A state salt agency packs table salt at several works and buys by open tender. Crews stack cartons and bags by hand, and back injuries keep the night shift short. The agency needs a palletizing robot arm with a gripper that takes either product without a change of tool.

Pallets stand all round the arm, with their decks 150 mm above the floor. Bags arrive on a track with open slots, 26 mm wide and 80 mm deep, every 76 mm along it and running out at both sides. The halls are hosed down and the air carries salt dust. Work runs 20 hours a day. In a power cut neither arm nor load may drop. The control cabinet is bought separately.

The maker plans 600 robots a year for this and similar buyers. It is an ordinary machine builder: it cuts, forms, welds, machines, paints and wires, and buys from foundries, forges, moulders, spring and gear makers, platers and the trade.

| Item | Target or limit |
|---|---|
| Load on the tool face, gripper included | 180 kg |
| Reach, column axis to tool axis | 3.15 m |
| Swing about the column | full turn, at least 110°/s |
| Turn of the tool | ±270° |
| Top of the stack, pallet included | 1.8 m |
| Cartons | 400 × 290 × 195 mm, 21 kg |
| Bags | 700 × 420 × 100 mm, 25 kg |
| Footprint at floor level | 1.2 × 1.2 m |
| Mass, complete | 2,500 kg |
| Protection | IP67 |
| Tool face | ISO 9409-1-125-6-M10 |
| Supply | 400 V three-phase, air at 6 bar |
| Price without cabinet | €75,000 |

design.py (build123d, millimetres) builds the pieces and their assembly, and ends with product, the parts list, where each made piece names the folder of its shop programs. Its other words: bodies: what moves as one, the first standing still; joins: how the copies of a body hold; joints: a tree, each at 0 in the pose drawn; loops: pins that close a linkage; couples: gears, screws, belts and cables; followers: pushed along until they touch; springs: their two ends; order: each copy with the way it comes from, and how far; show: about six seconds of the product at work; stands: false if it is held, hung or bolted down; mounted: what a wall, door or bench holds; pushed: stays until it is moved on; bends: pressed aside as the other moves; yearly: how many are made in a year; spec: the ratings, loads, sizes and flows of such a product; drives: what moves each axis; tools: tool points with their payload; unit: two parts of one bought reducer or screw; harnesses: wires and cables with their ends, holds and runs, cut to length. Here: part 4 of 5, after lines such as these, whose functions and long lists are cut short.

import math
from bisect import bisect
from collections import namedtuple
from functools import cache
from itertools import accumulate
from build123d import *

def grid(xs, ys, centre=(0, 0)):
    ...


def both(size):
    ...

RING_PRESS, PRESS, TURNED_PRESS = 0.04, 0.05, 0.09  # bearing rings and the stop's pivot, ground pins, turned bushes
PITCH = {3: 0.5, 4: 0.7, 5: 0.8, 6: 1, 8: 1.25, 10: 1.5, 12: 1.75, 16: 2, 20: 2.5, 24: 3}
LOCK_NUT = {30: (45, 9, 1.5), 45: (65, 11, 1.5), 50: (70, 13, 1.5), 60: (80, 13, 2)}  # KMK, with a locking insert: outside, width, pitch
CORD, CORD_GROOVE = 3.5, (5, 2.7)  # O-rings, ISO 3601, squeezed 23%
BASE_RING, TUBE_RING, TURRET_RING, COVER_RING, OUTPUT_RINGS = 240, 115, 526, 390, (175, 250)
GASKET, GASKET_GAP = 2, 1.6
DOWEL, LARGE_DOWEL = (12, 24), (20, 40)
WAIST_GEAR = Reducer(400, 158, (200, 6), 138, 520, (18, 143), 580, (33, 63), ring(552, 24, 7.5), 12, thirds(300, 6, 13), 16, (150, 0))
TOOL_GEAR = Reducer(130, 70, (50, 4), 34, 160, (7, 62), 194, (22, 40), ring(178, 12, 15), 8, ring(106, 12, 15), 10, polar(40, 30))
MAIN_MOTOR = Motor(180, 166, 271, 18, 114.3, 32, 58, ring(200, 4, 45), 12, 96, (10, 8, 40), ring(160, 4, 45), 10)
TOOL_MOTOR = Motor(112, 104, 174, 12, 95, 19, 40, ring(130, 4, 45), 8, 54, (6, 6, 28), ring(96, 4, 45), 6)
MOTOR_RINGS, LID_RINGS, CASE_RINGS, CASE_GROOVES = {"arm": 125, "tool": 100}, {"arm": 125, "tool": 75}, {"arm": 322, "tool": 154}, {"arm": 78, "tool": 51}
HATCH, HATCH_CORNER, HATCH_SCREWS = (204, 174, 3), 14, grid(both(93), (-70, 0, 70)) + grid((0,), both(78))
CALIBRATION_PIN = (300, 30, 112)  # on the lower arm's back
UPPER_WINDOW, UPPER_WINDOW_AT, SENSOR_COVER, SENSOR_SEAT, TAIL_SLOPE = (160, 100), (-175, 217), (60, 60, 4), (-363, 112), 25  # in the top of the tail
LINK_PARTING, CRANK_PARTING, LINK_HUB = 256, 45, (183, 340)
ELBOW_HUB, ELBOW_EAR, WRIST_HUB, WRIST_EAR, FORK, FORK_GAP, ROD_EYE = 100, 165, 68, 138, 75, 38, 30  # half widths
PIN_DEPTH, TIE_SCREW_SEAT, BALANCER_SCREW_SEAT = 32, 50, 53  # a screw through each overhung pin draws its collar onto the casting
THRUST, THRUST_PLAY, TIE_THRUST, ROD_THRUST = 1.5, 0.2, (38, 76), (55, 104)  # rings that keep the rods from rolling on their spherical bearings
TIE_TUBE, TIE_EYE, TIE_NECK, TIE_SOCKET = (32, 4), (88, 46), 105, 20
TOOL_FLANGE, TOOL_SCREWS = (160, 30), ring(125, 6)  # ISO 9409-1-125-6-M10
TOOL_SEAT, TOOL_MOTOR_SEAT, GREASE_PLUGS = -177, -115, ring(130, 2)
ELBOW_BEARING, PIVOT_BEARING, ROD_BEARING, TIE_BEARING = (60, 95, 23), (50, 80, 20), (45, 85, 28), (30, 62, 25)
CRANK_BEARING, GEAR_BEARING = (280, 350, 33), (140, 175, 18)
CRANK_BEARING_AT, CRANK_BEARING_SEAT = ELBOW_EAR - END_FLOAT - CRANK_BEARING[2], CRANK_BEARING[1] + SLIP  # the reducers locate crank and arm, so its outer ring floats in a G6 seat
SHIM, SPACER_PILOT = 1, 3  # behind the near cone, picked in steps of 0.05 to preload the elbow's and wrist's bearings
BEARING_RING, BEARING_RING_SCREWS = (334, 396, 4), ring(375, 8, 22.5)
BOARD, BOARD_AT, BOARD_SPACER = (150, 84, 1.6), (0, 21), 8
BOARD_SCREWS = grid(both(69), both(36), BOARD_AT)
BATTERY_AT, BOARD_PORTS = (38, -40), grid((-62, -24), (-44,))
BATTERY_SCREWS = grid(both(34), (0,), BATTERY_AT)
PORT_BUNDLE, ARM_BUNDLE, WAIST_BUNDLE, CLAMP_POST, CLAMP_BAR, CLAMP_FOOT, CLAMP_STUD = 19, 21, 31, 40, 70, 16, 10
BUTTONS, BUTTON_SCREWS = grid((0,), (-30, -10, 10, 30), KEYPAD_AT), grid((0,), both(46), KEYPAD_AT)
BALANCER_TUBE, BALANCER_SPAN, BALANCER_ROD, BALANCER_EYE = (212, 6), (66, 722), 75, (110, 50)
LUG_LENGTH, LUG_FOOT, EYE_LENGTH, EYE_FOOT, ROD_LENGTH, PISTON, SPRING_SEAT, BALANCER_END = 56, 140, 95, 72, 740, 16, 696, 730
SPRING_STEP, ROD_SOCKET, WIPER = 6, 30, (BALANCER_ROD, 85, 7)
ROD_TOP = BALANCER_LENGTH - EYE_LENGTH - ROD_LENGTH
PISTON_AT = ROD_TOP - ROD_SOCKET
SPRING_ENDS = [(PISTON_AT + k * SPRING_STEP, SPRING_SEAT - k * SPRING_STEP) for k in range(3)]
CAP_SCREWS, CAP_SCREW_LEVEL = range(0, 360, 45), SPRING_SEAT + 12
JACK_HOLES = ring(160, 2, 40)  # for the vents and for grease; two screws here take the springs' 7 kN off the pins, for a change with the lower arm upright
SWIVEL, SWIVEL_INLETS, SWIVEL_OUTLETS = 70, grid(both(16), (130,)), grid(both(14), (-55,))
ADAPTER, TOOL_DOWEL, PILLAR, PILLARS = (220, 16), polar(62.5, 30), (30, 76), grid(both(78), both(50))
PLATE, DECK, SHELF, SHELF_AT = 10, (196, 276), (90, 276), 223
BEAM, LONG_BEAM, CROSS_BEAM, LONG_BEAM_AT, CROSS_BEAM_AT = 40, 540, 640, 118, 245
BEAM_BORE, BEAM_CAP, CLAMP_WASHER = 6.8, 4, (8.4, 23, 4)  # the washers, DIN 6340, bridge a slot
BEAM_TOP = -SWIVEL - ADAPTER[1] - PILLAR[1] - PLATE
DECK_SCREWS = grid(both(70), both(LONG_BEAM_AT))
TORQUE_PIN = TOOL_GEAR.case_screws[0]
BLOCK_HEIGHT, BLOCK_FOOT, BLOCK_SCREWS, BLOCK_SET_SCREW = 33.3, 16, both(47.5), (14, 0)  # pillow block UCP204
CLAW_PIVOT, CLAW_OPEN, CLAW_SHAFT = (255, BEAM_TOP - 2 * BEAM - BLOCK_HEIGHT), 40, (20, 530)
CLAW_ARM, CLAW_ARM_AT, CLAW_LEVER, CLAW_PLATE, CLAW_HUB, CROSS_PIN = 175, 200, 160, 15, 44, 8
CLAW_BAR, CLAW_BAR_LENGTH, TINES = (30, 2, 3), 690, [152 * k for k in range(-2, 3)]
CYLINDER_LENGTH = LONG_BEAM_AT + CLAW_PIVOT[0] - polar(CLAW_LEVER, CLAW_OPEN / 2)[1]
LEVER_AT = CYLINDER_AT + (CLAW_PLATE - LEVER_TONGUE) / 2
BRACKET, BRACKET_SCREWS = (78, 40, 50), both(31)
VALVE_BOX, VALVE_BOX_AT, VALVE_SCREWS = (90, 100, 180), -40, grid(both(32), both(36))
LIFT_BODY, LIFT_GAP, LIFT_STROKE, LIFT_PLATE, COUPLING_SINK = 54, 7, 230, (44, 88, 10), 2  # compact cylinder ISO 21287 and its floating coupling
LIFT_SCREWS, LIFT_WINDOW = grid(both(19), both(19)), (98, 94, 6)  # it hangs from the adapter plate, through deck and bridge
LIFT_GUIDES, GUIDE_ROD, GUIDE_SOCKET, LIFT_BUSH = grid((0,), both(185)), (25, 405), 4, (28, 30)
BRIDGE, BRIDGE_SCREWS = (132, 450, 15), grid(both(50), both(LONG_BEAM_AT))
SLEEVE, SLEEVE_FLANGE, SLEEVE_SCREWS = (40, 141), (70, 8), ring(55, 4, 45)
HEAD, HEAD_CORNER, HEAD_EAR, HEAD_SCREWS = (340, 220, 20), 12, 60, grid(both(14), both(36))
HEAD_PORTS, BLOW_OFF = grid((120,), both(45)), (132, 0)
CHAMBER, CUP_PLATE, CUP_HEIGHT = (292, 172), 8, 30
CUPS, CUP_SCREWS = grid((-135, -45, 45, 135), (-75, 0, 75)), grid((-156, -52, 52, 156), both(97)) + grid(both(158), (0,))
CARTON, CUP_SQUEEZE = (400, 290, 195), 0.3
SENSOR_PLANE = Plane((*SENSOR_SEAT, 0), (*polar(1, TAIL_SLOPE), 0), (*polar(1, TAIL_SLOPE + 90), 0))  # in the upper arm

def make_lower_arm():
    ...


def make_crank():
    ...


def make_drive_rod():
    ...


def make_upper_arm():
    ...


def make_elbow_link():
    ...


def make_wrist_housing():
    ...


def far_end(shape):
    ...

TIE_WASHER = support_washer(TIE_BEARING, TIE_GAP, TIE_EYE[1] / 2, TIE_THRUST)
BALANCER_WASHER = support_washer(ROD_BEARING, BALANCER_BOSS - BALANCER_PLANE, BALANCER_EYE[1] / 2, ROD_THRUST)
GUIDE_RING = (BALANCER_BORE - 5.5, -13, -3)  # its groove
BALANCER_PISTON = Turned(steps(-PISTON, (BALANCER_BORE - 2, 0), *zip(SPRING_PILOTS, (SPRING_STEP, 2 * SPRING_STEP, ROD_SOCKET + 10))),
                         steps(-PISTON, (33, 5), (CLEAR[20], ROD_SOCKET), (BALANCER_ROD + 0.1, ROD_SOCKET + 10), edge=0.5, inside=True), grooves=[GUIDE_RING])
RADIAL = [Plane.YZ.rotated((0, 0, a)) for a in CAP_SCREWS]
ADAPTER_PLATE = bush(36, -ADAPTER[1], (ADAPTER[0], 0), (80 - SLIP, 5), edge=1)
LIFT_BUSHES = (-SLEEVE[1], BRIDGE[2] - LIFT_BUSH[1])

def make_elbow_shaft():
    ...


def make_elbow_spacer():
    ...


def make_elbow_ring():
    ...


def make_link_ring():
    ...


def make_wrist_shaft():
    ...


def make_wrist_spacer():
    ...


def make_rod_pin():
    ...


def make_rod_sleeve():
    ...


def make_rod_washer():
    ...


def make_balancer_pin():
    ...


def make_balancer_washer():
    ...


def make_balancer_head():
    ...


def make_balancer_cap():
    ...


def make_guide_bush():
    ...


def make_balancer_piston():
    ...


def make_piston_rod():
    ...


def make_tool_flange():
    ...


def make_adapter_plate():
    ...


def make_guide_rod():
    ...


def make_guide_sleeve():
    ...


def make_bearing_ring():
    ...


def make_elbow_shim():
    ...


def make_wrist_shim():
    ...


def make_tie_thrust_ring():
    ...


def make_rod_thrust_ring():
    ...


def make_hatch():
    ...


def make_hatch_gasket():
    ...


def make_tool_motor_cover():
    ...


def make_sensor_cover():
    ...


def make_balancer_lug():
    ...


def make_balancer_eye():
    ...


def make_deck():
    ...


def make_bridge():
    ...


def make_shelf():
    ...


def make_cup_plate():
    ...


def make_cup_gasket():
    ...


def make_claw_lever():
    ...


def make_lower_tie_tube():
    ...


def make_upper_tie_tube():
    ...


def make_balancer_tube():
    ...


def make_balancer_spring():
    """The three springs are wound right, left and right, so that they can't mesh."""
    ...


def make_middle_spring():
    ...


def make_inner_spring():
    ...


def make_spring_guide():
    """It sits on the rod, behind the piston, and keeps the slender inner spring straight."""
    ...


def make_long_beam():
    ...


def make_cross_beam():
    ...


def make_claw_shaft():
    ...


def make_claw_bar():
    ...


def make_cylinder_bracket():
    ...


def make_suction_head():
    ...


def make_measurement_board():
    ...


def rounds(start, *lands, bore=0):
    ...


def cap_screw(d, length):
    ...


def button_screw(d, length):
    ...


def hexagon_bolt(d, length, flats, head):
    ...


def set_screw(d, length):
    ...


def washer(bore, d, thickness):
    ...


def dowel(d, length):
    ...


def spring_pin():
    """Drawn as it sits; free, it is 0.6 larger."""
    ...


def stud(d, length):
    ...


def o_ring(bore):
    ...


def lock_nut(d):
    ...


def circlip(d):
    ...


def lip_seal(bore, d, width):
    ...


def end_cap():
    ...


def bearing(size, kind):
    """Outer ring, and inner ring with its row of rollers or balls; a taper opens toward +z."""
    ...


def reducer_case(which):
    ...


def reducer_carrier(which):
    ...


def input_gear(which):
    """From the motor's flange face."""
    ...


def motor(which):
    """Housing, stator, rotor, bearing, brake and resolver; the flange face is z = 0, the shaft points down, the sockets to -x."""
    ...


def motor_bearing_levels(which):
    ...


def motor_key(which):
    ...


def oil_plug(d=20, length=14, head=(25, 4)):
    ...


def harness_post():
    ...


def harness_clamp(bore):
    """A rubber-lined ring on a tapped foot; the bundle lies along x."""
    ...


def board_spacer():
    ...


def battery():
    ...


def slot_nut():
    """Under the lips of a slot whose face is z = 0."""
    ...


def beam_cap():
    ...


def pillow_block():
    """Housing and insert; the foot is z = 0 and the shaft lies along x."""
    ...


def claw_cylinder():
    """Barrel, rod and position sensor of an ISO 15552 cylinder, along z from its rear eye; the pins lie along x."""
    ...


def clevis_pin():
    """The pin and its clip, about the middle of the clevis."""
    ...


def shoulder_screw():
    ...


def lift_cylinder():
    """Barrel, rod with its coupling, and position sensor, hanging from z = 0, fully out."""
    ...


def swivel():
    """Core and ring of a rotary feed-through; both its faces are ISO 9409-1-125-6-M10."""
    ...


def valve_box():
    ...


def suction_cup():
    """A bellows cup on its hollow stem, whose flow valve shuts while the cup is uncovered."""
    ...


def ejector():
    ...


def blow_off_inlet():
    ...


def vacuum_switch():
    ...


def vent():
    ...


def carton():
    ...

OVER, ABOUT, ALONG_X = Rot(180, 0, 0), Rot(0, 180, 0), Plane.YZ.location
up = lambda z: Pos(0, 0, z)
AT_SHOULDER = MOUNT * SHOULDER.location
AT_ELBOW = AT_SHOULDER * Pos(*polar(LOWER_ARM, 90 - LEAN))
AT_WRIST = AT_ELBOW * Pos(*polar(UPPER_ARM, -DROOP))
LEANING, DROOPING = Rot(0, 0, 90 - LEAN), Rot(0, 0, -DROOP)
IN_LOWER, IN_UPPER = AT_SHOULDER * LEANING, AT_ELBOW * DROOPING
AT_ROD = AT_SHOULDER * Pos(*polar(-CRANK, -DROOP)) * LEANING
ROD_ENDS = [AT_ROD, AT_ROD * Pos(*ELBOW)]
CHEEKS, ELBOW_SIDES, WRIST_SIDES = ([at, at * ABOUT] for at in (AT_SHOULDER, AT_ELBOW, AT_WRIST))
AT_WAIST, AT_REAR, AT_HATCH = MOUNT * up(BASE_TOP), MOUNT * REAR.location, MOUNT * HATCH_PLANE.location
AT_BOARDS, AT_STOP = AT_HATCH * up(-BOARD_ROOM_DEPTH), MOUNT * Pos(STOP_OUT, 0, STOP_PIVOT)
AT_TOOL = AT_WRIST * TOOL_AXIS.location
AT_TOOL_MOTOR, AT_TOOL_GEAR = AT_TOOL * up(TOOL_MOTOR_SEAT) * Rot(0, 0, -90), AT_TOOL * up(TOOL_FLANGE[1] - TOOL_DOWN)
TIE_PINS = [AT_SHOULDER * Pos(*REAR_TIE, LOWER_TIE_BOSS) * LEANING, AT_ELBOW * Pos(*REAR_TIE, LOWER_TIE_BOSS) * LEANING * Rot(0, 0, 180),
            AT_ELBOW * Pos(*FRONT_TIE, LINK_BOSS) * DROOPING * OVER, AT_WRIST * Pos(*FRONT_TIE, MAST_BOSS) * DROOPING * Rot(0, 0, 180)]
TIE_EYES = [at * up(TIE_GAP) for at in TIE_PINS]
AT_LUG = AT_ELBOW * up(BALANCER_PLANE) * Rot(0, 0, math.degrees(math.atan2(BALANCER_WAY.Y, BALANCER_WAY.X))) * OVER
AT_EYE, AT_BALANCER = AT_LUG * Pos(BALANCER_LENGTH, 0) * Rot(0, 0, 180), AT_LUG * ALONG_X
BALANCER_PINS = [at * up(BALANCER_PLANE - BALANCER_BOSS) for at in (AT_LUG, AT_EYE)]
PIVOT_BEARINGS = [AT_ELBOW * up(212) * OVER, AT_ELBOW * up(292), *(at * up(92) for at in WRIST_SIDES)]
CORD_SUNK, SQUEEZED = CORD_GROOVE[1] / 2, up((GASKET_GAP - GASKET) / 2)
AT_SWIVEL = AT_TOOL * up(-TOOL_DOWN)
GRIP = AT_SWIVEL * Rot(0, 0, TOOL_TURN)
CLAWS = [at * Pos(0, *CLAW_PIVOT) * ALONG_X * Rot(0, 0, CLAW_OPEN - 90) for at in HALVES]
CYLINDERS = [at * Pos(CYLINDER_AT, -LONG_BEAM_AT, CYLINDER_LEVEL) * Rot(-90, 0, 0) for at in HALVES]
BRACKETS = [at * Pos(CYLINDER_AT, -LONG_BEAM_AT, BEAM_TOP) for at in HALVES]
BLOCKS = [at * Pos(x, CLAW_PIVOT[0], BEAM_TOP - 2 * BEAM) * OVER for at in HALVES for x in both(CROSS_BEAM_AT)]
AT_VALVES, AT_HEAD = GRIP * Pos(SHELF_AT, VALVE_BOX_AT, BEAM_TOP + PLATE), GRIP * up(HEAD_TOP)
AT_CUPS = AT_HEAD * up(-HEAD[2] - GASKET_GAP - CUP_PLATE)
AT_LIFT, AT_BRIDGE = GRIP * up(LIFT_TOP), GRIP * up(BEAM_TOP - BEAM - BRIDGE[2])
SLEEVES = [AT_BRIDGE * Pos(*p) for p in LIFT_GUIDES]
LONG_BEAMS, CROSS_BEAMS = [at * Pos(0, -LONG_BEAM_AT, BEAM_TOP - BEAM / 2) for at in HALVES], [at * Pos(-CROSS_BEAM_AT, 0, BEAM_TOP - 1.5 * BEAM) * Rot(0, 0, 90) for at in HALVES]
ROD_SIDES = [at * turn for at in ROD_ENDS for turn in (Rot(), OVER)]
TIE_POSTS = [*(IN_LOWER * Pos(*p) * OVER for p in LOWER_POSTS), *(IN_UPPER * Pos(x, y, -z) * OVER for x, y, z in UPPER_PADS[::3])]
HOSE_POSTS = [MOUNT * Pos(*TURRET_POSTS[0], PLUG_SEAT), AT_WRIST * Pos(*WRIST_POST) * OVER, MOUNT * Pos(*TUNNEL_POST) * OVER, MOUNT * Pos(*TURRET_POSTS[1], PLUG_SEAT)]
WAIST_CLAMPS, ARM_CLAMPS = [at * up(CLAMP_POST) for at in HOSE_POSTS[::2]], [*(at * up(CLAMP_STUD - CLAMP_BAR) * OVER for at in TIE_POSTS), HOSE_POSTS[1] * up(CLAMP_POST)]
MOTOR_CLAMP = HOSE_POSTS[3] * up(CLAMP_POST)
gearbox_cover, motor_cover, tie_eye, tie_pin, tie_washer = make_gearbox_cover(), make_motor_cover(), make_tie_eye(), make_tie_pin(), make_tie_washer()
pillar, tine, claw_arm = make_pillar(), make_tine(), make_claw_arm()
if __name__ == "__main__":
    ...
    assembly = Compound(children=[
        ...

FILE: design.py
        *[AT_BOARDS * Pos(*p) * board_spacer() for p in BOARD_SCREWS],  # Board spacer
        AT_BOARDS * Pos(*BOARD_AT, BOARD_SPACER) * make_measurement_board(),  # Measurement board-1
        *[AT_BOARDS * Pos(*p, BOARD_SPACER + BOARD[2]) * cap_screw(3, 6) for p in BOARD_SCREWS],  # Board screw
        AT_BOARDS * Pos(*BATTERY_AT) * battery(),  # Battery-1
        *[AT_BOARDS * Pos(*p, 2) * cap_screw(3, 8) for p in BATTERY_SCREWS],  # Battery screw
        AT_BOARDS * Pos(*BOARD_PORTS[0]) * rounds(-14, (25, 0), (32, 3), bore=6),  # Small grommet-1
        AT_BOARDS * Pos(*BOARD_PORTS[1]) * rounds(-14, (25, 0), (32, 3), bore=17),  # Grommet-1
        AT_HATCH * SQUEEZED * make_hatch_gasket(),  # Hatch gasket-1
        AT_HATCH * up(GASKET_GAP) * make_hatch(),  # Hatch-1
        *[AT_HATCH * Pos(*p, GASKET_GAP + HATCH[2]) * button_screw(5, 12) for p in HATCH_SCREWS],  # Hatch screw
        IN_LOWER * make_lower_arm(),  # Lower arm-1
        AT_SHOULDER * DROOPING * make_crank(),  # Crank-1
        AT_SHOULDER * up(CRANK_BEARING_AT) * bearing(CRANK_BEARING, "ball")[0],  # Crank bearing outer-1
        AT_SHOULDER * up(CRANK_BEARING_AT) * bearing(CRANK_BEARING, "ball")[1],  # Crank bearing inner-1
        IN_LOWER * up(ELBOW_EAR) * make_bearing_ring(),  # Bearing ring-1
        *[IN_LOWER * Pos(*p, ELBOW_EAR + BEARING_RING[2]) * cap_screw(6, 16) for p in BEARING_RING_SCREWS],  # Bearing ring screw
        IN_LOWER * Pos(*CALIBRATION_PIN) * Rot(-90, 0, 0) * up(-16) * dowel(*LARGE_DOWEL),  # Calibration pin-1
        AT_ROD * make_drive_rod(),  # Drive rod-1
        *[at * up(-ROD_BEARING[2] / 2) * bearing(ROD_BEARING, "spherical")[0] for at in [*ROD_ENDS, AT_LUG, AT_EYE]],  # Rod bearing outer
        *[at * up(-ROD_BEARING[2] / 2) * bearing(ROD_BEARING, "spherical")[1] for at in [*ROD_ENDS, AT_LUG, AT_EYE]],  # Rod bearing inner
        *[at * up(ROD_BEARING[2] / 2) * circlip(ROD_BEARING[1]) for at in [*ROD_ENDS, AT_LUG, AT_EYE]],  # Rod circlip
        *[at * make_rod_pin() for at in ROD_ENDS],  # Rod pin
        *[at * make_rod_sleeve() for at in ROD_ENDS],  # Rod sleeve
        *[at * make_rod_washer() for at in ROD_SIDES],  # Rod washer
        *[at * up(eye + THRUST_PLAY) * make_rod_thrust_ring() for frames, eye in ((ROD_SIDES, ROD_EYE), ((AT_LUG, AT_EYE), BALANCER_EYE[1] / 2)) for at in frames],  # Rod thrust ring
        *[at * up(FORK + 6) * cap_screw(12, 40) for at in ROD_ENDS],  # Rod pin screw
        IN_UPPER * make_upper_arm(),  # Upper arm-1
        IN_UPPER * SENSOR_PLANE.location * make_sensor_cover(),  # Sensor cover-1
        IN_UPPER * SENSOR_PLANE.location * up(SENSOR_COVER[2]) * button_screw(6, 12),  # Sensor cover screw-1
        AT_ELBOW * make_elbow_shaft(),  # Elbow shaft-1
        AT_ELBOW * up(132 - SHIM) * make_elbow_shim(),  # Elbow shim-1
        *[at * up(-shim) * make_elbow_spacer() for at, shim in zip(ELBOW_SIDES, (SHIM, 0))],  # Elbow spacer
        *[at * up(132) * bearing(ELBOW_BEARING, "taper")[0] for at in ELBOW_SIDES],  # Elbow bearing outer
        *[at * up(132) * bearing(ELBOW_BEARING, "taper")[1] for at in ELBOW_SIDES],  # Elbow bearing inner
        *[at * up(110) * lip_seal(70, 85, 8) for at in ELBOW_SIDES],  # Elbow inner seal
        *[at * up(ELBOW_EAR) * OVER * lip_seal(70, 95, 8) for at in ELBOW_SIDES],  # Elbow outer seal
        AT_ELBOW * make_elbow_ring(),  # Elbow ring-1
        AT_ELBOW * up(166) * lock_nut(60),  # Elbow nut-1
        AT_ELBOW * make_link_ring(),  # Link ring-1
        AT_ELBOW * make_elbow_link(),  # Elbow link-1
        AT_ELBOW * up(LINK_HUB[0]) * lip_seal(60, 80, 7),  # Link seal-1
        *[at * bearing(PIVOT_BEARING, "taper")[0] for at in PIVOT_BEARINGS],  # Pivot bearing outer
        *[at * bearing(PIVOT_BEARING, "taper")[1] for at in PIVOT_BEARINGS],  # Pivot bearing inner
        *[at * up(PIVOT_BEARING[2]) * lock_nut(50) for at in PIVOT_BEARINGS[1:3]],  # Pivot nut
        *[at * up(-10) * end_cap() for at in [AT_ELBOW * up(LINK_HUB[1]), *(at * up(WRIST_EAR) for at in WRIST_SIDES)]],  # Pivot cap
        *[at * tie_pin for at in TIE_PINS],  # Tie pin
        *[at * up(TIE_SCREW_SEAT) * cap_screw(12, 100) for at in TIE_PINS],  # Tie pin screw
        *[at * tie_eye for at in TIE_EYES],  # Tie eye
        TIE_EYES[0] * ALONG_X * up(TIE_NECK - TIE_SOCKET) * make_lower_tie_tube(),  # Lower tie tube-1
        TIE_EYES[2] * ALONG_X * up(TIE_NECK - TIE_SOCKET) * make_upper_tie_tube(),  # Upper tie tube-1
        *[at * up(-TIE_BEARING[2] / 2) * bearing(TIE_BEARING, "spherical")[0] for at in TIE_EYES],  # Tie bearing outer
        *[at * up(-TIE_BEARING[2] / 2) * bearing(TIE_BEARING, "spherical")[1] for at in TIE_EYES],  # Tie bearing inner
        *[at * up(TIE_BEARING[2] / 2) * circlip(TIE_BEARING[1]) for at in TIE_EYES],  # Tie circlip
        *[at * tie_washer for at in TIE_PINS],  # Tie washer
        *[at * up(TIE_EYE[1] / 2 + THRUST_PLAY) * make_tie_thrust_ring() for at in TIE_EYES],  # Tie thrust ring
        *[at * up(far_end(TIE_WASHER)) * lock_nut(30) for at in TIE_PINS],  # Tie nut
        BALANCER_PINS[1] * make_balancer_pin(),  # Balancer pin-1
        BALANCER_PINS[1] * up(BALANCER_SCREW_SEAT) * cap_screw(16, 110),  # Balancer pin screw-1
        AT_LUG * make_balancer_lug(),  # Balancer lug-1
        AT_BALANCER * make_balancer_head(),  # Balancer head-1
        *[AT_BALANCER * Pos(*p, LUG_LENGTH) * OVER * vent() for p in JACK_HOLES],  # Balancer vent
        AT_BALANCER * make_balancer_tube(),  # Balancer tube-1
        AT_BALANCER * make_balancer_cap(),  # Balancer cap-1
        AT_BALANCER * make_guide_bush(),  # Guide bush-1
        AT_BALANCER * up(BALANCER_END - WIPER[2]) * lip_seal(*WIPER),  # Rod wiper-1
        AT_BALANCER * up(PISTON_AT + far_end(BALANCER_PISTON)) * make_spring_guide(),  # Spring guide-1
        *[AT_BALANCER * plane.location * Pos(0, CAP_SCREW_LEVEL, BALANCER_TUBE[0] / 2) * button_screw(10, 20) for plane in RADIAL],  # Balancer cap screw
        AT_BALANCER * up(ROD_TOP) * make_piston_rod(),  # Piston rod-1
        AT_BALANCER * up(PISTON_AT) * make_balancer_piston(),  # Balancer piston-1
        AT_BALANCER * up(PISTON_AT + GUIDE_RING[1]) * washer(GUIDE_RING[0], GUIDE_RING[0] + 5, 9.7),  # Guide ring-1
        AT_BALANCER * up(PISTON_AT + 5) * OVER * cap_screw(20, 50),  # Piston screw-1
        AT_BALANCER * up(SPRING_ENDS[0][0]) * make_balancer_spring(),  # Balancer spring-1
        AT_BALANCER * up(SPRING_ENDS[1][0]) * make_middle_spring(),  # Middle spring-1
        AT_BALANCER * up(SPRING_ENDS[2][0]) * make_inner_spring(),  # Inner spring-1
        AT_BALANCER * up(ROD_TOP + ROD_LENGTH + 27) * stud(24, 60),  # Eye stud-1
        AT_EYE * make_balancer_eye(),  # Balancer eye-1
        *[at * make_balancer_washer() for at in BALANCER_PINS],  # Balancer washer
        *[at * up(far_end(BALANCER_WASHER)) * lock_nut(45) for at in BALANCER_PINS],  # Balancer nut
        AT_WRIST * make_wrist_housing(),  # Wrist housing-1
        AT_WRIST * make_wrist_shaft(),  # Wrist shaft-1
        AT_WRIST * up(92 - SHIM) * make_wrist_shim(),  # Wrist shim-1
        *[at * up(-shim) * make_wrist_spacer() for at, shim in zip(WRIST_SIDES, (SHIM, 0))],  # Wrist spacer
        *[at * up(76) * lip_seal(60, 72, 8) for at in WRIST_SIDES],  # Wrist seal
        AT_TOOL_GEAR * reducer_case("tool"),  # Tool reducer case-1
        AT_TOOL_GEAR * up(CASE_GROOVES["tool"]) * o_ring(CASE_RINGS["tool"]),  # Tool case O-ring-1
        *[AT_TOOL * Pos(*p, TOOL_MOTOR_SEAT) * oil_plug(10, 8, (14, 3)) for p in GREASE_PLUGS],  # Grease plug
        GRIP * up(TOOL_FLANGE[1]) * reducer_carrier("tool"),  # Tool reducer carrier-1
        AT_TOOL_MOTOR * input_gear("tool"),  # Tool input gear-1
        AT_TOOL_MOTOR * up(-TOOL_MOTOR.shaft_length - 8) * OVER * cap_screw(6, 20),  # Tool gear screw-1
        *[AT_TOOL_GEAR * Pos(*p, TOOL_GEAR.flange_span[0]) * OVER * cap_screw(8, 30) for p in TOOL_GEAR.case_screws[1:]],  # Tool case screw
        AT_TOOL_GEAR * Pos(*TORQUE_PIN, TOOL_GEAR.flange_span[0]) * OVER * hexagon_bolt(8, 30, 13, 70),  # Torque pin-1
        AT_TOOL_MOTOR * motor("tool")[0],  # Tool motor housing-1
        AT_TOOL_MOTOR * motor("tool")[1],  # Tool motor stator-1
        AT_TOOL_MOTOR * motor("tool")[2],  # Tool motor rotor-1
        *[AT_TOOL_MOTOR * up(z) * motor("tool")[3] for z in motor_bearing_levels("tool")],  # Tool motor bearing
        AT_TOOL_MOTOR * motor("tool")[4],  # Tool motor brake-1
        AT_TOOL_MOTOR * motor("tool")[5],  # Tool motor resolver-1
        AT_TOOL_MOTOR * motor_key("tool"),  # Tool motor key-1
        AT_TOOL_MOTOR * up(CORD_SUNK) * o_ring(MOTOR_RINGS["tool"]),  # Tool motor O-ring-1
        *[AT_TOOL_MOTOR * Pos(*p, TOOL_MOTOR.plate) * cap_screw(8, 25) for p in TOOL_MOTOR.screws],  # Tool motor screw
        AT_TOOL_MOTOR * up(TOOL_MOTOR.length - CORD_SUNK) * o_ring(LID_RINGS["tool"]),  # Tool motor cover O-ring-1
        AT_TOOL_MOTOR * up(TOOL_MOTOR.length) * make_tool_motor_cover(),  # Tool motor cover-1
        GRIP * make_tool_flange(),  # Tool flange-1
        *[GRIP * Pos(*p, 18) * OVER * cap_screw(10, 25) for p in TOOL_GEAR.output_screws],  # Flange screw
        *[GRIP * at * dowel(10, 20) for at in (Pos(*TOOL_GEAR.dowel, TOOL_FLANGE[1] - 10), Pos(*TOOL_DOWEL, -10), Pos(*TOOL_DOWEL, -SWIVEL - 10))],  # Flange dowel
        *[at * hexagon_bolt(10, CLAMP_BAR, 16, 6.4) for at in TIE_POSTS],  # Harness bar
        *[at * harness_post() for at in HOSE_POSTS],  # Harness post
        *[at * harness_clamp(WAIST_BUNDLE) for at in WAIST_CLAMPS],  # Waist clamp
        *[at * harness_clamp(ARM_BUNDLE) for at in ARM_CLAMPS],  # Arm clamp
        MOTOR_CLAMP * harness_clamp(PORT_BUNDLE),  # Motor clamp-1
        GRIP * swivel()[0],  # Swivel core-1
        AT_SWIVEL * swivel()[1],  # Swivel ring-1
        GRIP * up(-SWIVEL) * make_adapter_plate(),  # Adapter plate-1
        *[GRIP * Pos(*p, -SWIVEL - ADAPTER[1]) * OVER * cap_screw(10, 100) for p in TOOL_SCREWS],  # Adapter screw
        *[GRIP * Pos(*p, BEAM_TOP + PLATE) * pillar for p in PILLARS],  # Pillar
        *[GRIP * Pos(*p, -SWIVEL) * cap_screw(10, 35) for p in PILLARS],  # Pillar top screw
        *[GRIP * Pos(*p, BEAM_TOP) * OVER * cap_screw(10, 30) for p in PILLARS],  # Pillar foot screw
        GRIP * up(BEAM_TOP) * make_deck(),  # Deck-1
        *[at * make_long_beam() for at in LONG_BEAMS],  # Long beam
        *[at * make_cross_beam() for at in CROSS_BEAMS],  # Cross beam
        *[at * turn * ALONG_X * up(length / 2) * beam_cap() for beams, length in ((LONG_BEAMS, LONG_BEAM), (CROSS_BEAMS, CROSS_BEAM)) for at in beams for turn in (Rot(), ABOUT)],  # Beam cap
        *[at * slot_nut() for at in [*(GRIP * Pos(*p, BEAM_TOP) for p in DECK_SCREWS), *(at * Pos(x, 0) for at in BRACKETS for x in BRACKET_SCREWS), *(AT_BRIDGE * Pos(*p, BRIDGE[2]) * OVER for p in BRIDGE_SCREWS)]],  # Long slot nut
        *[at * Rot(0, 0, 90) * slot_nut() for at in [*(GRIP * Pos(*p, BEAM_TOP - BEAM) for p in grid(both(CROSS_BEAM_AT), both(LONG_BEAM_AT))), *(at * Pos(0, y) for at in BLOCKS for y in BLOCK_SCREWS)]],  # Cross slot nut
        *[GRIP * Pos(*p, BEAM_TOP + PLATE) * cap_screw(8, 20) for p in DECK_SCREWS],  # Deck screw
        *[GRIP * Pos(-CROSS_BEAM_AT, y, BEAM_TOP) * washer(*CLAMP_WASHER) for y in both(LONG_BEAM_AT)],  # Beam washer
        *[GRIP * Pos(-CROSS_BEAM_AT, y, BEAM_TOP + CLAMP_WASHER[2]) * cap_screw(8, 55) for y in both(LONG_BEAM_AT)],  # Beam screw
        GRIP * Pos(SHELF_AT, 0, BEAM_TOP) * make_shelf(),  # Shelf-1
        *[GRIP * Pos(CROSS_BEAM_AT, y, BEAM_TOP + PLATE) * cap_screw(8, 60) for y in both(LONG_BEAM_AT)],  # Shelf screw
        AT_VALVES * valve_box(),  # Valve box-1
        *[AT_VALVES * Pos(*p, -PLATE) * OVER * cap_screw(6, 20) for p in VALVE_SCREWS],  # Valve box screw
        *[at * pillow_block()[0] for at in BLOCKS],  # Pillow block
        *[at * pillow_block()[1] for at in BLOCKS],  # Pillow insert
        *[at * Pos(*BLOCK_SET_SCREW, BLOCK_HEIGHT + CLAW_SHAFT[0] / 2 + 6) * set_screw(6, 6) for at in BLOCKS],  # Pillow set screw
        *[at * Pos(0, y, BLOCK_FOOT) * washer(*CLAMP_WASHER) for at in BLOCKS for y in BLOCK_SCREWS],  # Pillow washer
        *[at * Pos(0, y, BLOCK_FOOT + CLAMP_WASHER[2]) * cap_screw(8, 30) for at in BLOCKS for y in BLOCK_SCREWS],  # Pillow screw
        *[at * make_claw_shaft() for at in CLAWS],  # Claw shaft
        *[at * up(z) * claw_arm for at in CLAWS for z in both(CLAW_ARM_AT)],  # Claw arm
        *[at * up(LEVER_AT) * make_claw_lever() for at in CLAWS],  # Claw lever
        *[at * Pos(0, 20, z) * Rot(90, 0, 0) * spring_pin() for at in CLAWS for z in (*both(CLAW_ARM_AT), LEVER_AT)],  # Cross pin
        *[at * Pos(CLAW_ARM + CLAW_BAR[0] / 2, 0) * make_claw_bar() for at in CLAWS],  # Claw bar
        *[at * up(z) * tine for at in CLAWS for z in TINES],  # Tine
        *[at * make_cylinder_bracket() for at in BRACKETS],  # Cylinder bracket
        *[at * Pos(x, 0, PLATE) * cap_screw(8, 20) for at in BRACKETS for x in BRACKET_SCREWS],  # Bracket screw
        *[at * claw_cylinder()[0] for at in CYLINDERS],  # Claw cylinder
        *[at * claw_cylinder()[1] for at in CYLINDERS],  # Claw cylinder rod
        *[at * claw_cylinder()[2] for at in CYLINDERS],  # Claw sensor
        *[at * Pos(-17, 0) * ALONG_X * OVER * shoulder_screw() for at in CYLINDERS],  # Clevis screw
        *[at * up(CYLINDER_LENGTH) * ALONG_X * clevis_pin()[0] for at in CYLINDERS],  # Clevis pin
        *[at * up(CYLINDER_LENGTH) * ALONG_X * clevis_pin()[1] for at in CYLINDERS],  # Clevis clip
        AT_LIFT * lift_cylinder()[0],  # Lift cylinder-1
        AT_LIFT * lift_cylinder()[1],  # Lift slide-1
        AT_LIFT * lift_cylinder()[2],  # Lift sensor-1
        *[GRIP * Pos(*p, far_end(ADAPTER_PLATE) - SWIVEL) * cap_screw(6, 35) for p in LIFT_SCREWS],  # Lift screw
        AT_BRIDGE * make_bridge(),  # Bridge-1
        *[AT_BRIDGE * Pos(*p) * OVER * cap_screw(8, 25) for p in BRIDGE_SCREWS],  # Bridge screw
        *[at * make_guide_sleeve() for at in SLEEVES],  # Guide sleeve
        *[at * Pos(*p, -SLEEVE_FLANGE[1]) * OVER * cap_screw(6, 20) for at in SLEEVES for p in SLEEVE_SCREWS],  # Sleeve screw
        *[at * up(z) * washer(GUIDE_ROD[0] + TURNED_PRESS, LIFT_BUSH[0] + TURNED_PRESS, LIFT_BUSH[1]) for at in SLEEVES for z in LIFT_BUSHES],  # Lift bush
        *[AT_HEAD * Pos(*p, -GUIDE_SOCKET) * make_guide_rod() for p in LIFT_GUIDES],  # Guide rod
        *[AT_HEAD * Pos(*p, -HEAD[2]) * OVER * button_screw(10, 30) for p in LIFT_GUIDES],  # Guide rod screw
        AT_HEAD * up(-HEAD[2]) * make_suction_head(),  # Suction head-1
        *[AT_HEAD * Pos(*p, LIFT_PLATE[2] - COUPLING_SINK) * cap_screw(6, 16) for p in HEAD_SCREWS],  # Head screw
        AT_CUPS * up(CUP_PLATE) * SQUEEZED * make_cup_gasket(),  # Cup gasket-1
        AT_CUPS * make_cup_plate(),  # Cup plate-1
        *[AT_CUPS * Pos(*p) * OVER * cap_screw(6, 20) for p in CUP_SCREWS],  # Cup plate screw
        *[AT_CUPS * Pos(*p) * suction_cup()[0] for p in CUPS],  # Cup stem
        *[AT_CUPS * Pos(*p) * suction_cup()[1] for p in CUPS],  # Suction cup
        AT_HEAD * Pos(*HEAD_PORTS[0]) * ejector(),  # Ejector-1
        AT_HEAD * Pos(*BLOW_OFF) * blow_off_inlet(),  # Blow-off inlet-1
        AT_HEAD * Pos(*HEAD_PORTS[1]) * vacuum_switch(),  # Vacuum switch-1
        AT_CUPS * Pos(25, 0, CUP_SQUEEZE - CUP_HEIGHT) * carton(),  # Carton-1
    ])


# ---------------------------------------------------------------- product

def each(name, last, first=1):
    return [f"{name}-{k}" for k in range(first, last + 1)]


def of(k, *names):
    return [f"{name}-{k}" for name in names]


def point(frame, *local):
    return [round(v, 3) for v in (frame * Pos(*(local or (0, 0, 0)))).position]


def way(frame, *local):
    return [round(v, 6) for v in (frame * Pos(*local)).position - frame.position]


def made(material, finish, *names, **more):
    return {name: {"folder": name.lower().replace(" ", "_"), "material": material, "finish": finish, **more} for name in names}


def bought(what, finish, grams, *threads, **more):
    return {"bought": what, "finish": finish, "grams": grams, **({"threads": [t for group in threads for t in group]} if threads else {}), **more}


def thread(male, d, z0, z1, places=((0, 0),), pitch=None):
    return [{"male": male, "d": d, "pitch": pitch or PITCH[d], "from": [*p, z0], "to": [*p, z1]} for p in places]


def rings(name, what, grams):
    return {f"{name} {part}": bought(what, "steel", grams / 2) for part in ("outer", "inner")}


def servo(name, what, m, grams):
    parts = zip(("housing", "stator", "rotor", "bearing", "brake", "resolver"), (WHITE, "copper", "steel", "steel", "blackened steel", "aluminium"), grams)
    threads = {"housing": [thread(False, 5, m.length, m.length - 12, m.lid_screws)], "rotor": [thread(False, m.centre, -m.shaft_length, 24 - m.shaft_length)]}
    return {f"{name} {part}": bought(what, finish, g, *threads.get(part, ())) for part, finish, g in parts}


def servo_fixed(name, k):
    return [*of(k, *(f"{name} {part}" for part in ("housing", "stator", "brake", "resolver"))), *each(f"{name} bearing", 2 * k, 2 * k - 1)]


def put(copies, source=None, travel=60):
    return {"put": [copies] if isinstance(copies, str) else copies, **({"from": source, "travel": travel} if source else {})}


def group(name, *steps):
    return {"group": name, "steps": list(steps)}


def pair(name, *numbers):
    return [f"{name} {part}-{k}" for k in numbers for part in ("outer", "inner")]


def hinge(name, on, moves, frame, axis, **more):
    return {"name": name, "type": "hinge", "on": on, "moves": moves, "at": point(frame), "axis": axis, **more}


def from_pose(span, drawn):
    return [end - drawn for end in span]


WHITE, GREY, DARK = "#ecece8 paint", "#8f9397 paint", "#34363a paint"

UP, DOWN, NEAR, FAR, FRONT, BACK = [0, 0, 1], [0, 0, -1], [0, -1, 0], [0, 1, 0], [1, 0, 0], [-1, 0, 0]
SIDES, SPRINGS = ((1, NEAR), (2, FAR)), ("Balancer spring", "Middle spring", "Inner spring")
OUTPUT_SEALS = ("Inner output O-ring", "Outer output O-ring")  # either side of the through bolts
WAIST_UNIT = "hollow cycloidal reducer of size RV-500C, 37.34:1, flanges to drawing, with centre gear"
ARM_UNIT, TOOL_UNIT = (f"cycloidal reducer of size {size}, flanges to drawing, with input gear" for size in ("RV-450E, 192.4:1", "RV-60N, 81:1"))
CLAW_UNIT = "pneumatic cylinder ISO 15552 40 x 110, 6 bar, with rear eye MP6, rod clevis ISO 8140 and position sensor 24 V that switches at both ends"
LIFT_UNIT = f"compact pneumatic cylinder ISO 21287 40 x {LIFT_STROKE}, 6 bar, with floating flange coupling and position sensor 24 V that switches at both ends"
SWIVEL_UNIT = "tool swivel ISO 9409-1-125: rotary union for air, 10 bar, with slip ring 8 x 2 A"
BLOCK_UNIT, CUP_UNIT = "pillow block bearing UCP204", "bellows suction cup 60, NBR, on a stem M12x1 with flow valve"
# Socket screws are of class 12.9; every thread gets locking fluid
STANDARD = {"Base washer": "ISO7089 M24", "Base bolt": "ISO4017 M24x100", "Connector plate screw": "ISO4762 M6x16", "Socket screw": "ISO4762 M4x10", "Earth screw": "ISO4762 M6x8", "Earth washer": "ISO7089 M6",
            "Waist carrier screw": "ISO4762 M16x65", "Waist case screw": "ISO4762 M12x50", "Reducer dowel": "ISO2338 12x24", "Pinion screw": "ISO4762 M10x25",
            "Arm gear screw": "ISO4762 M10x25", "Tool gear screw": "ISO4762 M6x20", "Arm case screw": "ISO4762 M12x45", "Arm carrier screw": "ISO4762 M16x160",
            "Board screw": "ISO4762 M3x6", "Battery screw": "ISO4762 M3x8", "Brake release screw": "ISO4762 M3x20", "Piston screw": "ISO4762 M20x50", "Eye stud": "ROD M24x60", "Tool case screw": "ISO4762 M8x30",
            "Tool motor screw": "ISO4762 M8x25", "Flange screw": "ISO4762 M10x25", "Flange dowel": "ISO2338 10x20", "Harness bar": "ISO4017 M10x70", "Adapter screw": "ISO4762 M10x100",
            "Pillar top screw": "ISO4762 M10x35", "Pillar foot screw": "ISO4762 M10x30", "Deck screw": "ISO4762 M8x20", "Beam screw": "ISO4762 M8x55", "Shelf screw": "ISO4762 M8x60",
            "Valve box screw": "ISO4762 M6x20", "Pillow screw": "ISO4762 M8x30", "Pillow set screw": "ISO4026 M6x6",
            "Bracket screw": "ISO4762 M8x20", "Lift screw": "ISO4762 M6x35", "Bridge screw": "ISO4762 M8x25", "Base dowel": "ISO2338 20x40", "Bearing ring screw": "ISO4762 M6x16",
            "Tie pin screw": "ISO4762 M12x100", "Balancer pin screw": "ISO4762 M16x110", "Head screw": "ISO4762 M6x16", "Cup plate screw": "ISO4762 M6x20",
            "Sleeve screw": "ISO4762 M6x20", "Guide rod screw": "ISO7380 M10x30", "Bottom screw": "ISO7380 M5x12"}
PAINTED_OVER = {"Motor screw": "ISO4762 M12x35", "Motor cover screw": "ISO7380 M5x12", "Cover screw": "ISO4762 M10x40", "Gland screw": "ISO7380 M5x12", "Hatch screw": "ISO7380 M5x12",
                "Rod pin screw": "ISO4762 M12x40", "Balancer cap screw": "ISO7380 M10x20", "Calibration pin": "ISO2338 20x40", "Sensor cover screw": "ISO7380 M6x12"}
O_RINGS = {"Base": BASE_RING, "Tube": TUBE_RING, "Turret": TURRET_RING, "Cover": COVER_RING, "Inner output": OUTPUT_RINGS[0], "Outer output": OUTPUT_RINGS[1], "Arm case": CASE_RINGS["arm"],
           "Tool case": CASE_RINGS["tool"], "Motor": MOTOR_RINGS["arm"], "Tool motor": MOTOR_RINGS["tool"], "Motor cover": LID_RINGS["arm"], "Tool motor cover": LID_RINGS["tool"]}

PIECES = {
    **made("mild steel S235", GREY, "Pedestal foot", "Pedestal leg", "Side rail", "End rail", "Pedestal top"),
    **made("ductile iron", WHITE, "Base", "Turret", "Gearbox cover", "Lower arm", "Crank", "Drive rod", "Upper arm", "Elbow link", "Wrist housing"),
    **made("cast steel", WHITE, "Tie eye"),
    **made("structural steel S355", WHITE, "Lower tie tube", "Upper tie tube", "Balancer lug", "Balancer head", "Balancer tube", "Balancer cap", "Balancer eye"),
    **made("alloy steel 42CrMo4", WHITE, "Elbow shaft"),
    **made("alloy steel 42CrMo4", "steel", "Wrist shaft"),
    **made("alloy steel 42CrMo4", "blackened steel", "Cable tube", "Elbow spacer", "Elbow ring", "Link ring", "Wrist spacer"),
    **made("alloy steel 42CrMo4", WHITE, "Tie pin", "Balancer pin", "Rod pin", "Rod sleeve"),
    **made("steel C45", "steel", "Pinion washer", "Elbow shim", "Wrist shim"),
    **made("steel C45", WHITE, "Tie washer", "Balancer washer", "Rod washer"),
    **made("acetal (POM)", "white plastic", "Tie thrust ring", "Rod thrust ring", "Spring guide"),
    **made("alloy steel 42CrMo4", "zinc steel", "Stop pin"),
    **made("steel C45", "chrome", "Piston rod", "Guide rod"),
    **made("steel C45", "blackened steel", "Tool flange"),
    **made("cast iron", "cast iron", "Balancer piston"),
    **made("phosphor bronze", "bronze", "Guide bush"),
    **made("spring steel", "blackened steel", *SPRINGS),
    **made("alloy steel 42CrMo4", "steel", "Waist pinion"),
    **made("aluminium 5052-H32", WHITE, "Motor cover", "Tool motor cover", "Bottom plate"),
    **made("mild steel S235", WHITE, "Hatch", "Bearing ring"),
    **made("mild steel S235", "zinc steel", "Connector plate", "Button guard"),
    **made("rubber NBR", "black rubber", "Hatch gasket", "Cup gasket", "Stop collar"),
    **made("FR4", "green plastic", "Measurement board"),
    **made("aluminium 6061-T6", DARK, "Adapter plate", "Pillar", "Deck", "Shelf", "Cylinder bracket", "Bridge", "Guide sleeve"),
    **made("aluminium 6063-T6", DARK, "Long beam", "Cross beam"),
    **made("aluminium 6061-T6", "aluminium", "Suction head", "Cup plate"),
    **made("structural steel S355", DARK, "Claw arm", "Claw lever", "Claw bar", "Tine"),
    **made("alloy steel 42CrMo4", "blackened steel", "Claw shaft"),
    **made("aluminium 5052-H32", DARK, "Sensor cover"),
    **made("alloy steel 42CrMo4", WHITE, "Stop pivot"),
    **{name: {"bought": what} for name, what in STANDARD.items()},
    **{name: {"bought": what, "finish": WHITE} for name, what in PAINTED_OVER.items()},
    **{f"{name} O-ring": {"bought": f"ORING {bore}x{CORD}"} for name, bore in O_RINGS.items()},
    "Waist reducer carrier": bought(WAIST_UNIT, "steel", 88000, thread(False, 16, 0, 32, WAIST_GEAR.output_screws)),
    "Waist reducer case": bought(WAIST_UNIT, WHITE, 66000),
    "Centre gear": bought(WAIST_UNIT, "steel", 22000),
    "Arm reducer case": bought(ARM_UNIT, "blackened steel", 22000),
    "Arm reducer carrier": bought(ARM_UNIT, "steel", 44400),
    "Arm input gear": bought(ARM_UNIT, "steel", 900),
    "Tool reducer case": bought(TOOL_UNIT, "blackened steel", 3400),
    "Tool reducer carrier": bought(TOOL_UNIT, "blackened steel", 5500, thread(False, 10, 0, 20, TOOL_GEAR.output_screws)),
    "Tool input gear": bought(TOOL_UNIT, "steel", 250),
    **servo("Motor", "AC servo motor 5.5 kW, 400 V, 20 A, 30 N m at 1750 rpm, 70 N m peak, 4500 rpm at most, with 24 V brake of 50 N m and its varistor, resolver and PTC", MAIN_MOTOR, (6500, 9500, 7000, 370, 2200, 250)),
    **servo("Tool motor", "AC servo motor 1.5 kW, 400 V, 4.5 A, 6 N m, 4500 rpm at most, with 24 V brake and its varistor, resolver and PTC", TOOL_MOTOR, (1700, 2100, 1400, 130, 600, 150)),
    "Diamond pin": bought("hardened diamond locating pin 20 x 40, press-fit shank, head 19.95", "steel", 75),
    "Cross pin": bought("slotted spring pin ISO 8752 8x40", "blackened steel", 9, material="spring steel"),
    "Motor key": bought("parallel key DIN 6885 B 10x8x40", "steel", 25),
    "Tool motor key": bought("parallel key DIN 6885 B 6x6x28", "steel", 8),
    **rings("Gear bearing", "ball bearing 61828 C3, 140x175x18", 990),
    **rings("Crank bearing", "sealed ball bearing 61856 C3, 280x350x33", 7400),
    **rings("Rod bearing", "sealed spherical roller bearing BS2-2209-2RS, 45x85x28", 700),
    **rings("Tie bearing", "sealed spherical roller bearing BS2-2206-2RS, 30x62x25", 340),
    **rings("Elbow bearing", "tapered roller bearing 32012 X, 60x95x23", 590),
    **rings("Pivot bearing", "tapered roller bearing 32010 X, 50x80x20", 370),
    **{name: bought(f"lock nut KMK {d // 5}, with locking insert", WHITE, grams, thread(False, d, 0, LOCK_NUT[d][1], pitch=LOCK_NUT[d][2]))
       for name, d, grams in (("Tie nut", 30, 43), ("Balancer nut", 45, 120), ("Pivot nut", 50, 150), ("Elbow nut", 60, 170))},
    **{name: bought(f"radial shaft seal DIN 3760 {size} NBR", "black rubber", grams, material="rubber NBR")
       for name, size, grams in (("Tube seal", "120x150x12", 110), ("Elbow inner seal", "70x85x8", 25), ("Elbow outer seal", "70x95x8", 40), ("Link seal", "60x80x7", 30), ("Wrist seal", "60x72x8", 18))},
    "Rod wiper": bought("metal-cased rod wiper seal 75x85x7 NBR", "black rubber", 25, material="rubber NBR"),
    "Guide ring": bought("piston guide strip 9.7 x 2.5, PTFE with bronze, scarf cut", "bronze", 45, material="PTFE", flexible=True),
    "Balancer vent": bought("screw-in membrane vent M12x1.5, IP67", "light grey plastic", 4, thread(True, 12, 0, -10, pitch=1.5)),
    "Pivot cap": bought("sealing end cap VK 80x10, NBR on a steel shell", WHITE, 45, material="rubber NBR"),
    "Rod circlip": bought("retaining clip DIN 472 85x3", "blackened steel", 25, material="spring steel", flexible=True),
    "Tie circlip": bought("retaining clip DIN 472 62x2", "blackened steel", 11, material="spring steel", flexible=True),
    **{name: bought("screw plug DIN 908 M20x1.5 with seal", "blackened steel", 40, thread(True, 20, 0, -14, pitch=1.5)) for name in ("Oil plug", "Drain plug")},
    "Grease plug": bought("screw plug DIN 908 M10x1 with seal", "blackened steel", 8, thread(True, 10, 0, -8, pitch=1)),
    "Buffer": bought("polyurethane buffer 50 x 28 with stud M10", "black rubber", 90, thread(True, 10, 0, -15)),
    "Calibration cap": bought("protective screw cap 42, M10", "black plastic", 25, thread(True, 10, 0, -12)),
    # Glands and grommets have a hole for each cable, drawn as one
    "Cable gland": bought("split cable entry flange 82 with strain relief", "light grey plastic", 60),
    **{name: bought(f"split cable grommet {bore} in 25, NBR", "black rubber", 8, material="rubber NBR") for name, bore in (("Small grommet", 6), ("Grommet", 17))},
    "Harness post": bought("hexagon spacer M10 x 40, two studs", "zinc steel", 90, thread(True, 10, 0, -CLAMP_STUD), thread(True, 10, CLAMP_POST, CLAMP_POST + CLAMP_STUD)),
    **{name: bought(f"rubber-lined cable clamp {bore}, hinged, foot M10", "zinc steel", 2 * bore, thread(False, 10, 0, 11)) for name, bore in (("Waist clamp", WAIST_BUNDLE), ("Arm clamp", ARM_BUNDLE), ("Motor clamp", PORT_BUNDLE))},
    "Board spacer": bought("hexagon spacer M3 x 8, male and female", "brass", 2, thread(True, 3, 0, -6), thread(False, 3, BOARD_SPACER, 2)),
    "Battery": bought("lithium battery pack 7.2 V 2.6 Ah, primary, in a plastic case, with protection and lead", "blue plastic", 50),
    "Brake release unit": bought("keypad of four push buttons 24 V 2 A, IP67, with panel seal", "black plastic", 45, thread(False, 3, 0, -10, BUTTON_SCREWS)),
    "Power socket": bought("modular heavy-duty bulkhead connector 24B, 13 x 40 A (1.5 to 6 mm2) and 13 x 16 A (0.14 to 2.5 mm2), five of them leading earths, 500 V, potted behind", "aluminium", 320),
    "Signal socket": bought("M23 panel socket, 12 pins, potted behind", "nickel", 60, thread(True, 20, 0, -14, pitch=1.5)),
    "Air inlet": bought("bulkhead push-in fitting 10 mm, M20x1.5", "nickel", 60, thread(True, 20, 0, -12, pitch=1.5)),
    **{name: bought("heavy slot nut 8 with neck, M8", "zinc steel", 18, thread(False, 8, -1, -10.5)) for name in ("Long slot nut", "Cross slot nut")},
    "Swivel core": bought(SWIVEL_UNIT, "blackened steel", 5200),
    "Swivel ring": bought(SWIVEL_UNIT, DARK, 1700),
    "Torque pin": bought("hexagon spacer M8 x 70, stud 30", "blackened steel", 90, thread(True, 8, 0, -30)),
    "Valve box": bought("enclosed valve terminal with CAN node, 24 V, a bistable 5/2 valve, a sprung 5/2 valve with a 4 bar regulator on one port, a normally open 3/2 valve and a normally shut 2/2 blow-off valve, with throttles, check valve, pressure switch and eight inputs", "light grey plastic", 2200, thread(False, 6, 0, 14, VALVE_SCREWS)),
    "Pillow block": bought(BLOCK_UNIT, DARK, 520),
    **{name: bought("hardened clamping washer DIN 6340 8.4x23x4", "blackened steel", 11) for name in ("Pillow washer", "Beam washer")},
    "Beam cap": bought("end cap for slotted profile 40 x 40", "black plastic", 7, material="PA6"),
    "Lift bush": bought("wrapped dry bush ISO 3547 25x28x30, bronze with a PTFE liner", "bronze", 30),
    "Pillow insert": bought(BLOCK_UNIT, "steel", 140, thread(False, 6, BLOCK_HEIGHT + 14.5, BLOCK_HEIGHT + CLAW_SHAFT[0] / 2, [BLOCK_SET_SCREW])),
    "Claw cylinder": bought(CLAW_UNIT, "aluminium", 900),
    "Claw cylinder rod": bought(CLAW_UNIT, "steel", 550),
    "Claw sensor": bought(CLAW_UNIT, "black plastic", 30),
    "Clevis pin": bought("clevis pin 12 with head and groove, for ISO 8140", "zinc steel", 30),
    "Clevis clip": bought("retaining clip DIN 471 12x1", "blackened steel", 1, material="spring steel", flexible=True),
    "Clevis screw": bought("shoulder screw ISO 7379 12 x 25", "blackened steel", 42, thread(True, 10, -25, -41)),
    "Lift cylinder": bought(LIFT_UNIT, "aluminium", 1000, thread(False, 6, 0, -16, LIFT_SCREWS)),
    "Lift sensor": bought(LIFT_UNIT, "black plastic", 45),
    "Lift slide": bought(LIFT_UNIT, "steel", 600),
    "Cup stem": bought(CUP_UNIT, "brass", 22, thread(True, 12, 0, CUP_PLATE, pitch=1)),
    "Suction cup": bought(CUP_UNIT, "black rubber", 25, material="rubber NBR"),
    "Ejector": bought("vacuum ejector 6 bar, -0.85 bar, with non-return valve and silencer, M20x1.5", "black plastic", 110, thread(True, 20, 0, -12, pitch=1.5)),
    "Blow-off inlet": bought("push-in fitting 6 mm with non-return valve, opens at 1 bar, M12x1.5", "nickel", 25, thread(True, 12, 0, -10, pitch=1.5)),
    "Vacuum switch": bought("vacuum switch 24 V, M8 socket, M20x1.5", "black plastic", 50, thread(True, 20, 0, -12, pitch=1.5)),
    "Carton": bought("carton of salt, 21 kg", "#b99a6e paint", 21000, material="card", prop=True),
}

TIE_PIN_SET = ("Tie pin", "Tie pin screw", "Tie bearing inner", "Tie thrust ring", "Tie washer", "Tie nut")
BODIES = {
    "frame": [],
    "stop pin": ["Stop pin-1"],
    "turret": [*of(1, "Turret", "Waist reducer case", "Turret O-ring", "Gear bearing outer", "Tube seal", "Measurement board", "Battery", "Grommet", "Small grommet", "Hatch gasket", "Hatch",
                   *TIE_PIN_SET, "Balancer pin", "Balancer pin screw", "Harness post", "Waist clamp", "Motor clamp"), "Buffer-10", "Harness post-4", "Rod thrust ring-6", "Rod bearing inner-4", *of(2, "Balancer washer", "Balancer nut"),
               *(c for k in (1, 2, 3) for c in servo_fixed("Motor", k)),
               *(c for name, count in {"Waist case screw": 24, "Oil plug": 6, "Buffer": 6, "Calibration cap": 2, "Motor O-ring": 3, "Motor cover O-ring": 3, "Motor screw": 12, "Motor cover": 3, "Motor cover screw": 12,
                                       "Arm reducer case": 2, "Arm case O-ring": 2, "Arm case screw": 48, "Gearbox cover": 2, "Cover O-ring": 2, "Cover screw": 32, "Cable gland": 2, "Gland screw": 4, "Board spacer": 4,
                                       "Board screw": 4, "Battery screw": 2, "Hatch screw": 8}.items() for c in each(name, count))],
    "centre gear": ["Centre gear-1", *each("Gear bearing inner", 2)],
    "waist rotor": of(1, "Motor rotor", "Motor key", "Waist pinion", "Pinion washer", "Pinion screw"),
    "shoulder rotor": of(2, "Motor rotor", "Motor key", "Arm input gear", "Arm gear screw"),
    "crank rotor": [*of(3, "Motor rotor", "Motor key"), *of(1, "Arm input gear", "Arm gear screw")],
    "lower arm": [*of(1, "Lower arm", "Crank bearing outer", "Bearing ring", "Calibration pin"), *each("Bearing ring screw", 8), "Buffer-9", *of(2, "Arm reducer carrier", *OUTPUT_SEALS), "Reducer dowel-3", *each("Arm carrier screw", 36, 19),
                  *(c for k in (1, 2) for c in of(k, "Elbow bearing outer", "Elbow inner seal", "Elbow outer seal", "Harness bar", "Arm clamp"))],
    "crank": [*of(1, "Crank", "Crank bearing inner", "Arm reducer carrier", *OUTPUT_SEALS, "Rod pin", "Rod sleeve", "Rod pin screw", "Rod bearing inner"), "Reducer dowel-2", *each("Arm carrier screw", 18),
              *each("Buffer", 8, 7), *each("Rod washer", 2), *each("Rod thrust ring", 2)],
    "drive rod": ["Drive rod-1", *each("Rod bearing outer", 2), *each("Rod circlip", 2)],
    "upper arm": [*of(1, "Upper arm", "Sensor cover", "Sensor cover screw", "Elbow shaft", "Elbow ring", "Elbow nut", "Link ring", "Wrist shaft", "Balancer washer", "Balancer nut"), *of(2, "Rod pin", "Rod sleeve", "Rod pin screw"),
                  *each("Rod bearing inner", 3, 2), *each("Pivot bearing inner", 4), *each("Harness bar", 4, 3), *each("Arm clamp", 4, 3),
                  *of(1, "Elbow shim", "Wrist shim"), *each("Rod washer", 4, 3), *each("Rod thrust ring", 5, 3), *(c for k in (1, 2) for c in of(k, "Elbow spacer", "Elbow bearing inner", "Wrist spacer", "Pivot nut"))],
    "elbow link": [*of(1, "Elbow link", "Link seal", "Pivot cap"), *each("Pivot bearing outer", 2), *(c for k in (2, 3) for c in of(k, *TIE_PIN_SET))],
    "lower tie": ["Lower tie tube-1", *(c for k in (1, 2) for c in of(k, "Tie eye", "Tie bearing outer", "Tie circlip"))],
    "upper tie": ["Upper tie tube-1", *(c for k in (3, 4) for c in of(k, "Tie eye", "Tie bearing outer", "Tie circlip"))],
    "balancer": [*of(1, "Balancer lug", "Balancer head", "Balancer tube", "Balancer cap", "Guide bush", "Rod wiper", *SPRINGS), *each("Balancer cap screw", 8), *each("Balancer vent", 2), *of(3, "Rod bearing outer", "Rod circlip")],
    "balancer rod": [*of(1, "Piston rod", "Spring guide", "Balancer piston", "Guide ring", "Piston screw", "Eye stud", "Balancer eye"), *of(4, "Rod bearing outer", "Rod circlip")],
    "wrist": [*of(1, "Wrist housing", "Tool reducer case", "Tool case O-ring", "Tool motor O-ring", "Tool motor cover O-ring", "Tool motor cover", "Torque pin", "Swivel ring"), *servo_fixed("Tool motor", 1), *each("Pivot bearing outer", 4, 3), *each("Pivot cap", 3, 2), *each("Wrist seal", 2),
              *of(4, *TIE_PIN_SET), *each("Grease plug", 2), *each("Tool case screw", 11), *each("Tool motor screw", 4), *each("Motor cover screw", 16, 13), "Harness post-2", "Arm clamp-5"],
    "tool rotor": of(1, "Tool motor rotor", "Tool motor key", "Tool input gear", "Tool gear screw"),
    "gripper": [*of(1, "Tool reducer carrier", "Tool flange", "Swivel core", "Adapter plate", "Deck", "Shelf", "Valve box", "Lift cylinder", "Lift sensor", "Bridge"),
                *(c for name, count in {"Flange screw": 12, "Flange dowel": 3, "Adapter screw": 6, "Pillar": 4, "Pillar top screw": 4, "Pillar foot screw": 4, "Long beam": 2, "Cross beam": 2, "Long slot nut": 12,
                                        "Cross slot nut": 12, "Deck screw": 4, "Beam screw": 2, "Shelf screw": 2, "Valve box screw": 4, "Pillow block": 4, "Pillow washer": 8, "Pillow screw": 8, "Cylinder bracket": 2,
                                        "Bracket screw": 4, "Clevis screw": 2, "Lift screw": 4, "Beam washer": 2, "Beam cap": 8, "Bridge screw": 4, "Guide sleeve": 2, "Sleeve screw": 8,
                                        "Lift bush": 4}.items() for c in each(name, count))],
    **{f"claw {k}": [c for name, count in {"Claw shaft": 1, "Claw lever": 1, "Claw bar": 1, "Claw arm": 2, "Pillow insert": 2, "Pillow set screw": 2, "Cross pin": 3, "Tine": 5}.items()
                     for c in each(name, k * count, (k - 1) * count + 1)] for k in (1, 2)},
    **{f"cylinder {k}": of(k, "Claw cylinder", "Claw sensor") for k in (1, 2)},
    **{f"cylinder rod {k}": of(k, "Claw cylinder rod", "Clevis pin", "Clevis clip") for k in (1, 2)},
    "suction head": [*of(1, "Lift slide", "Suction head", "Cup gasket", "Cup plate", "Ejector", "Blow-off inlet", "Vacuum switch"), *each("Guide rod", 2), *each("Guide rod screw", 2),
                     *each("Head screw", 4), *each("Cup plate screw", 10), *each("Cup stem", 12), *each("Suction cup", 12)],
    "carton": ["Carton-1"],
}
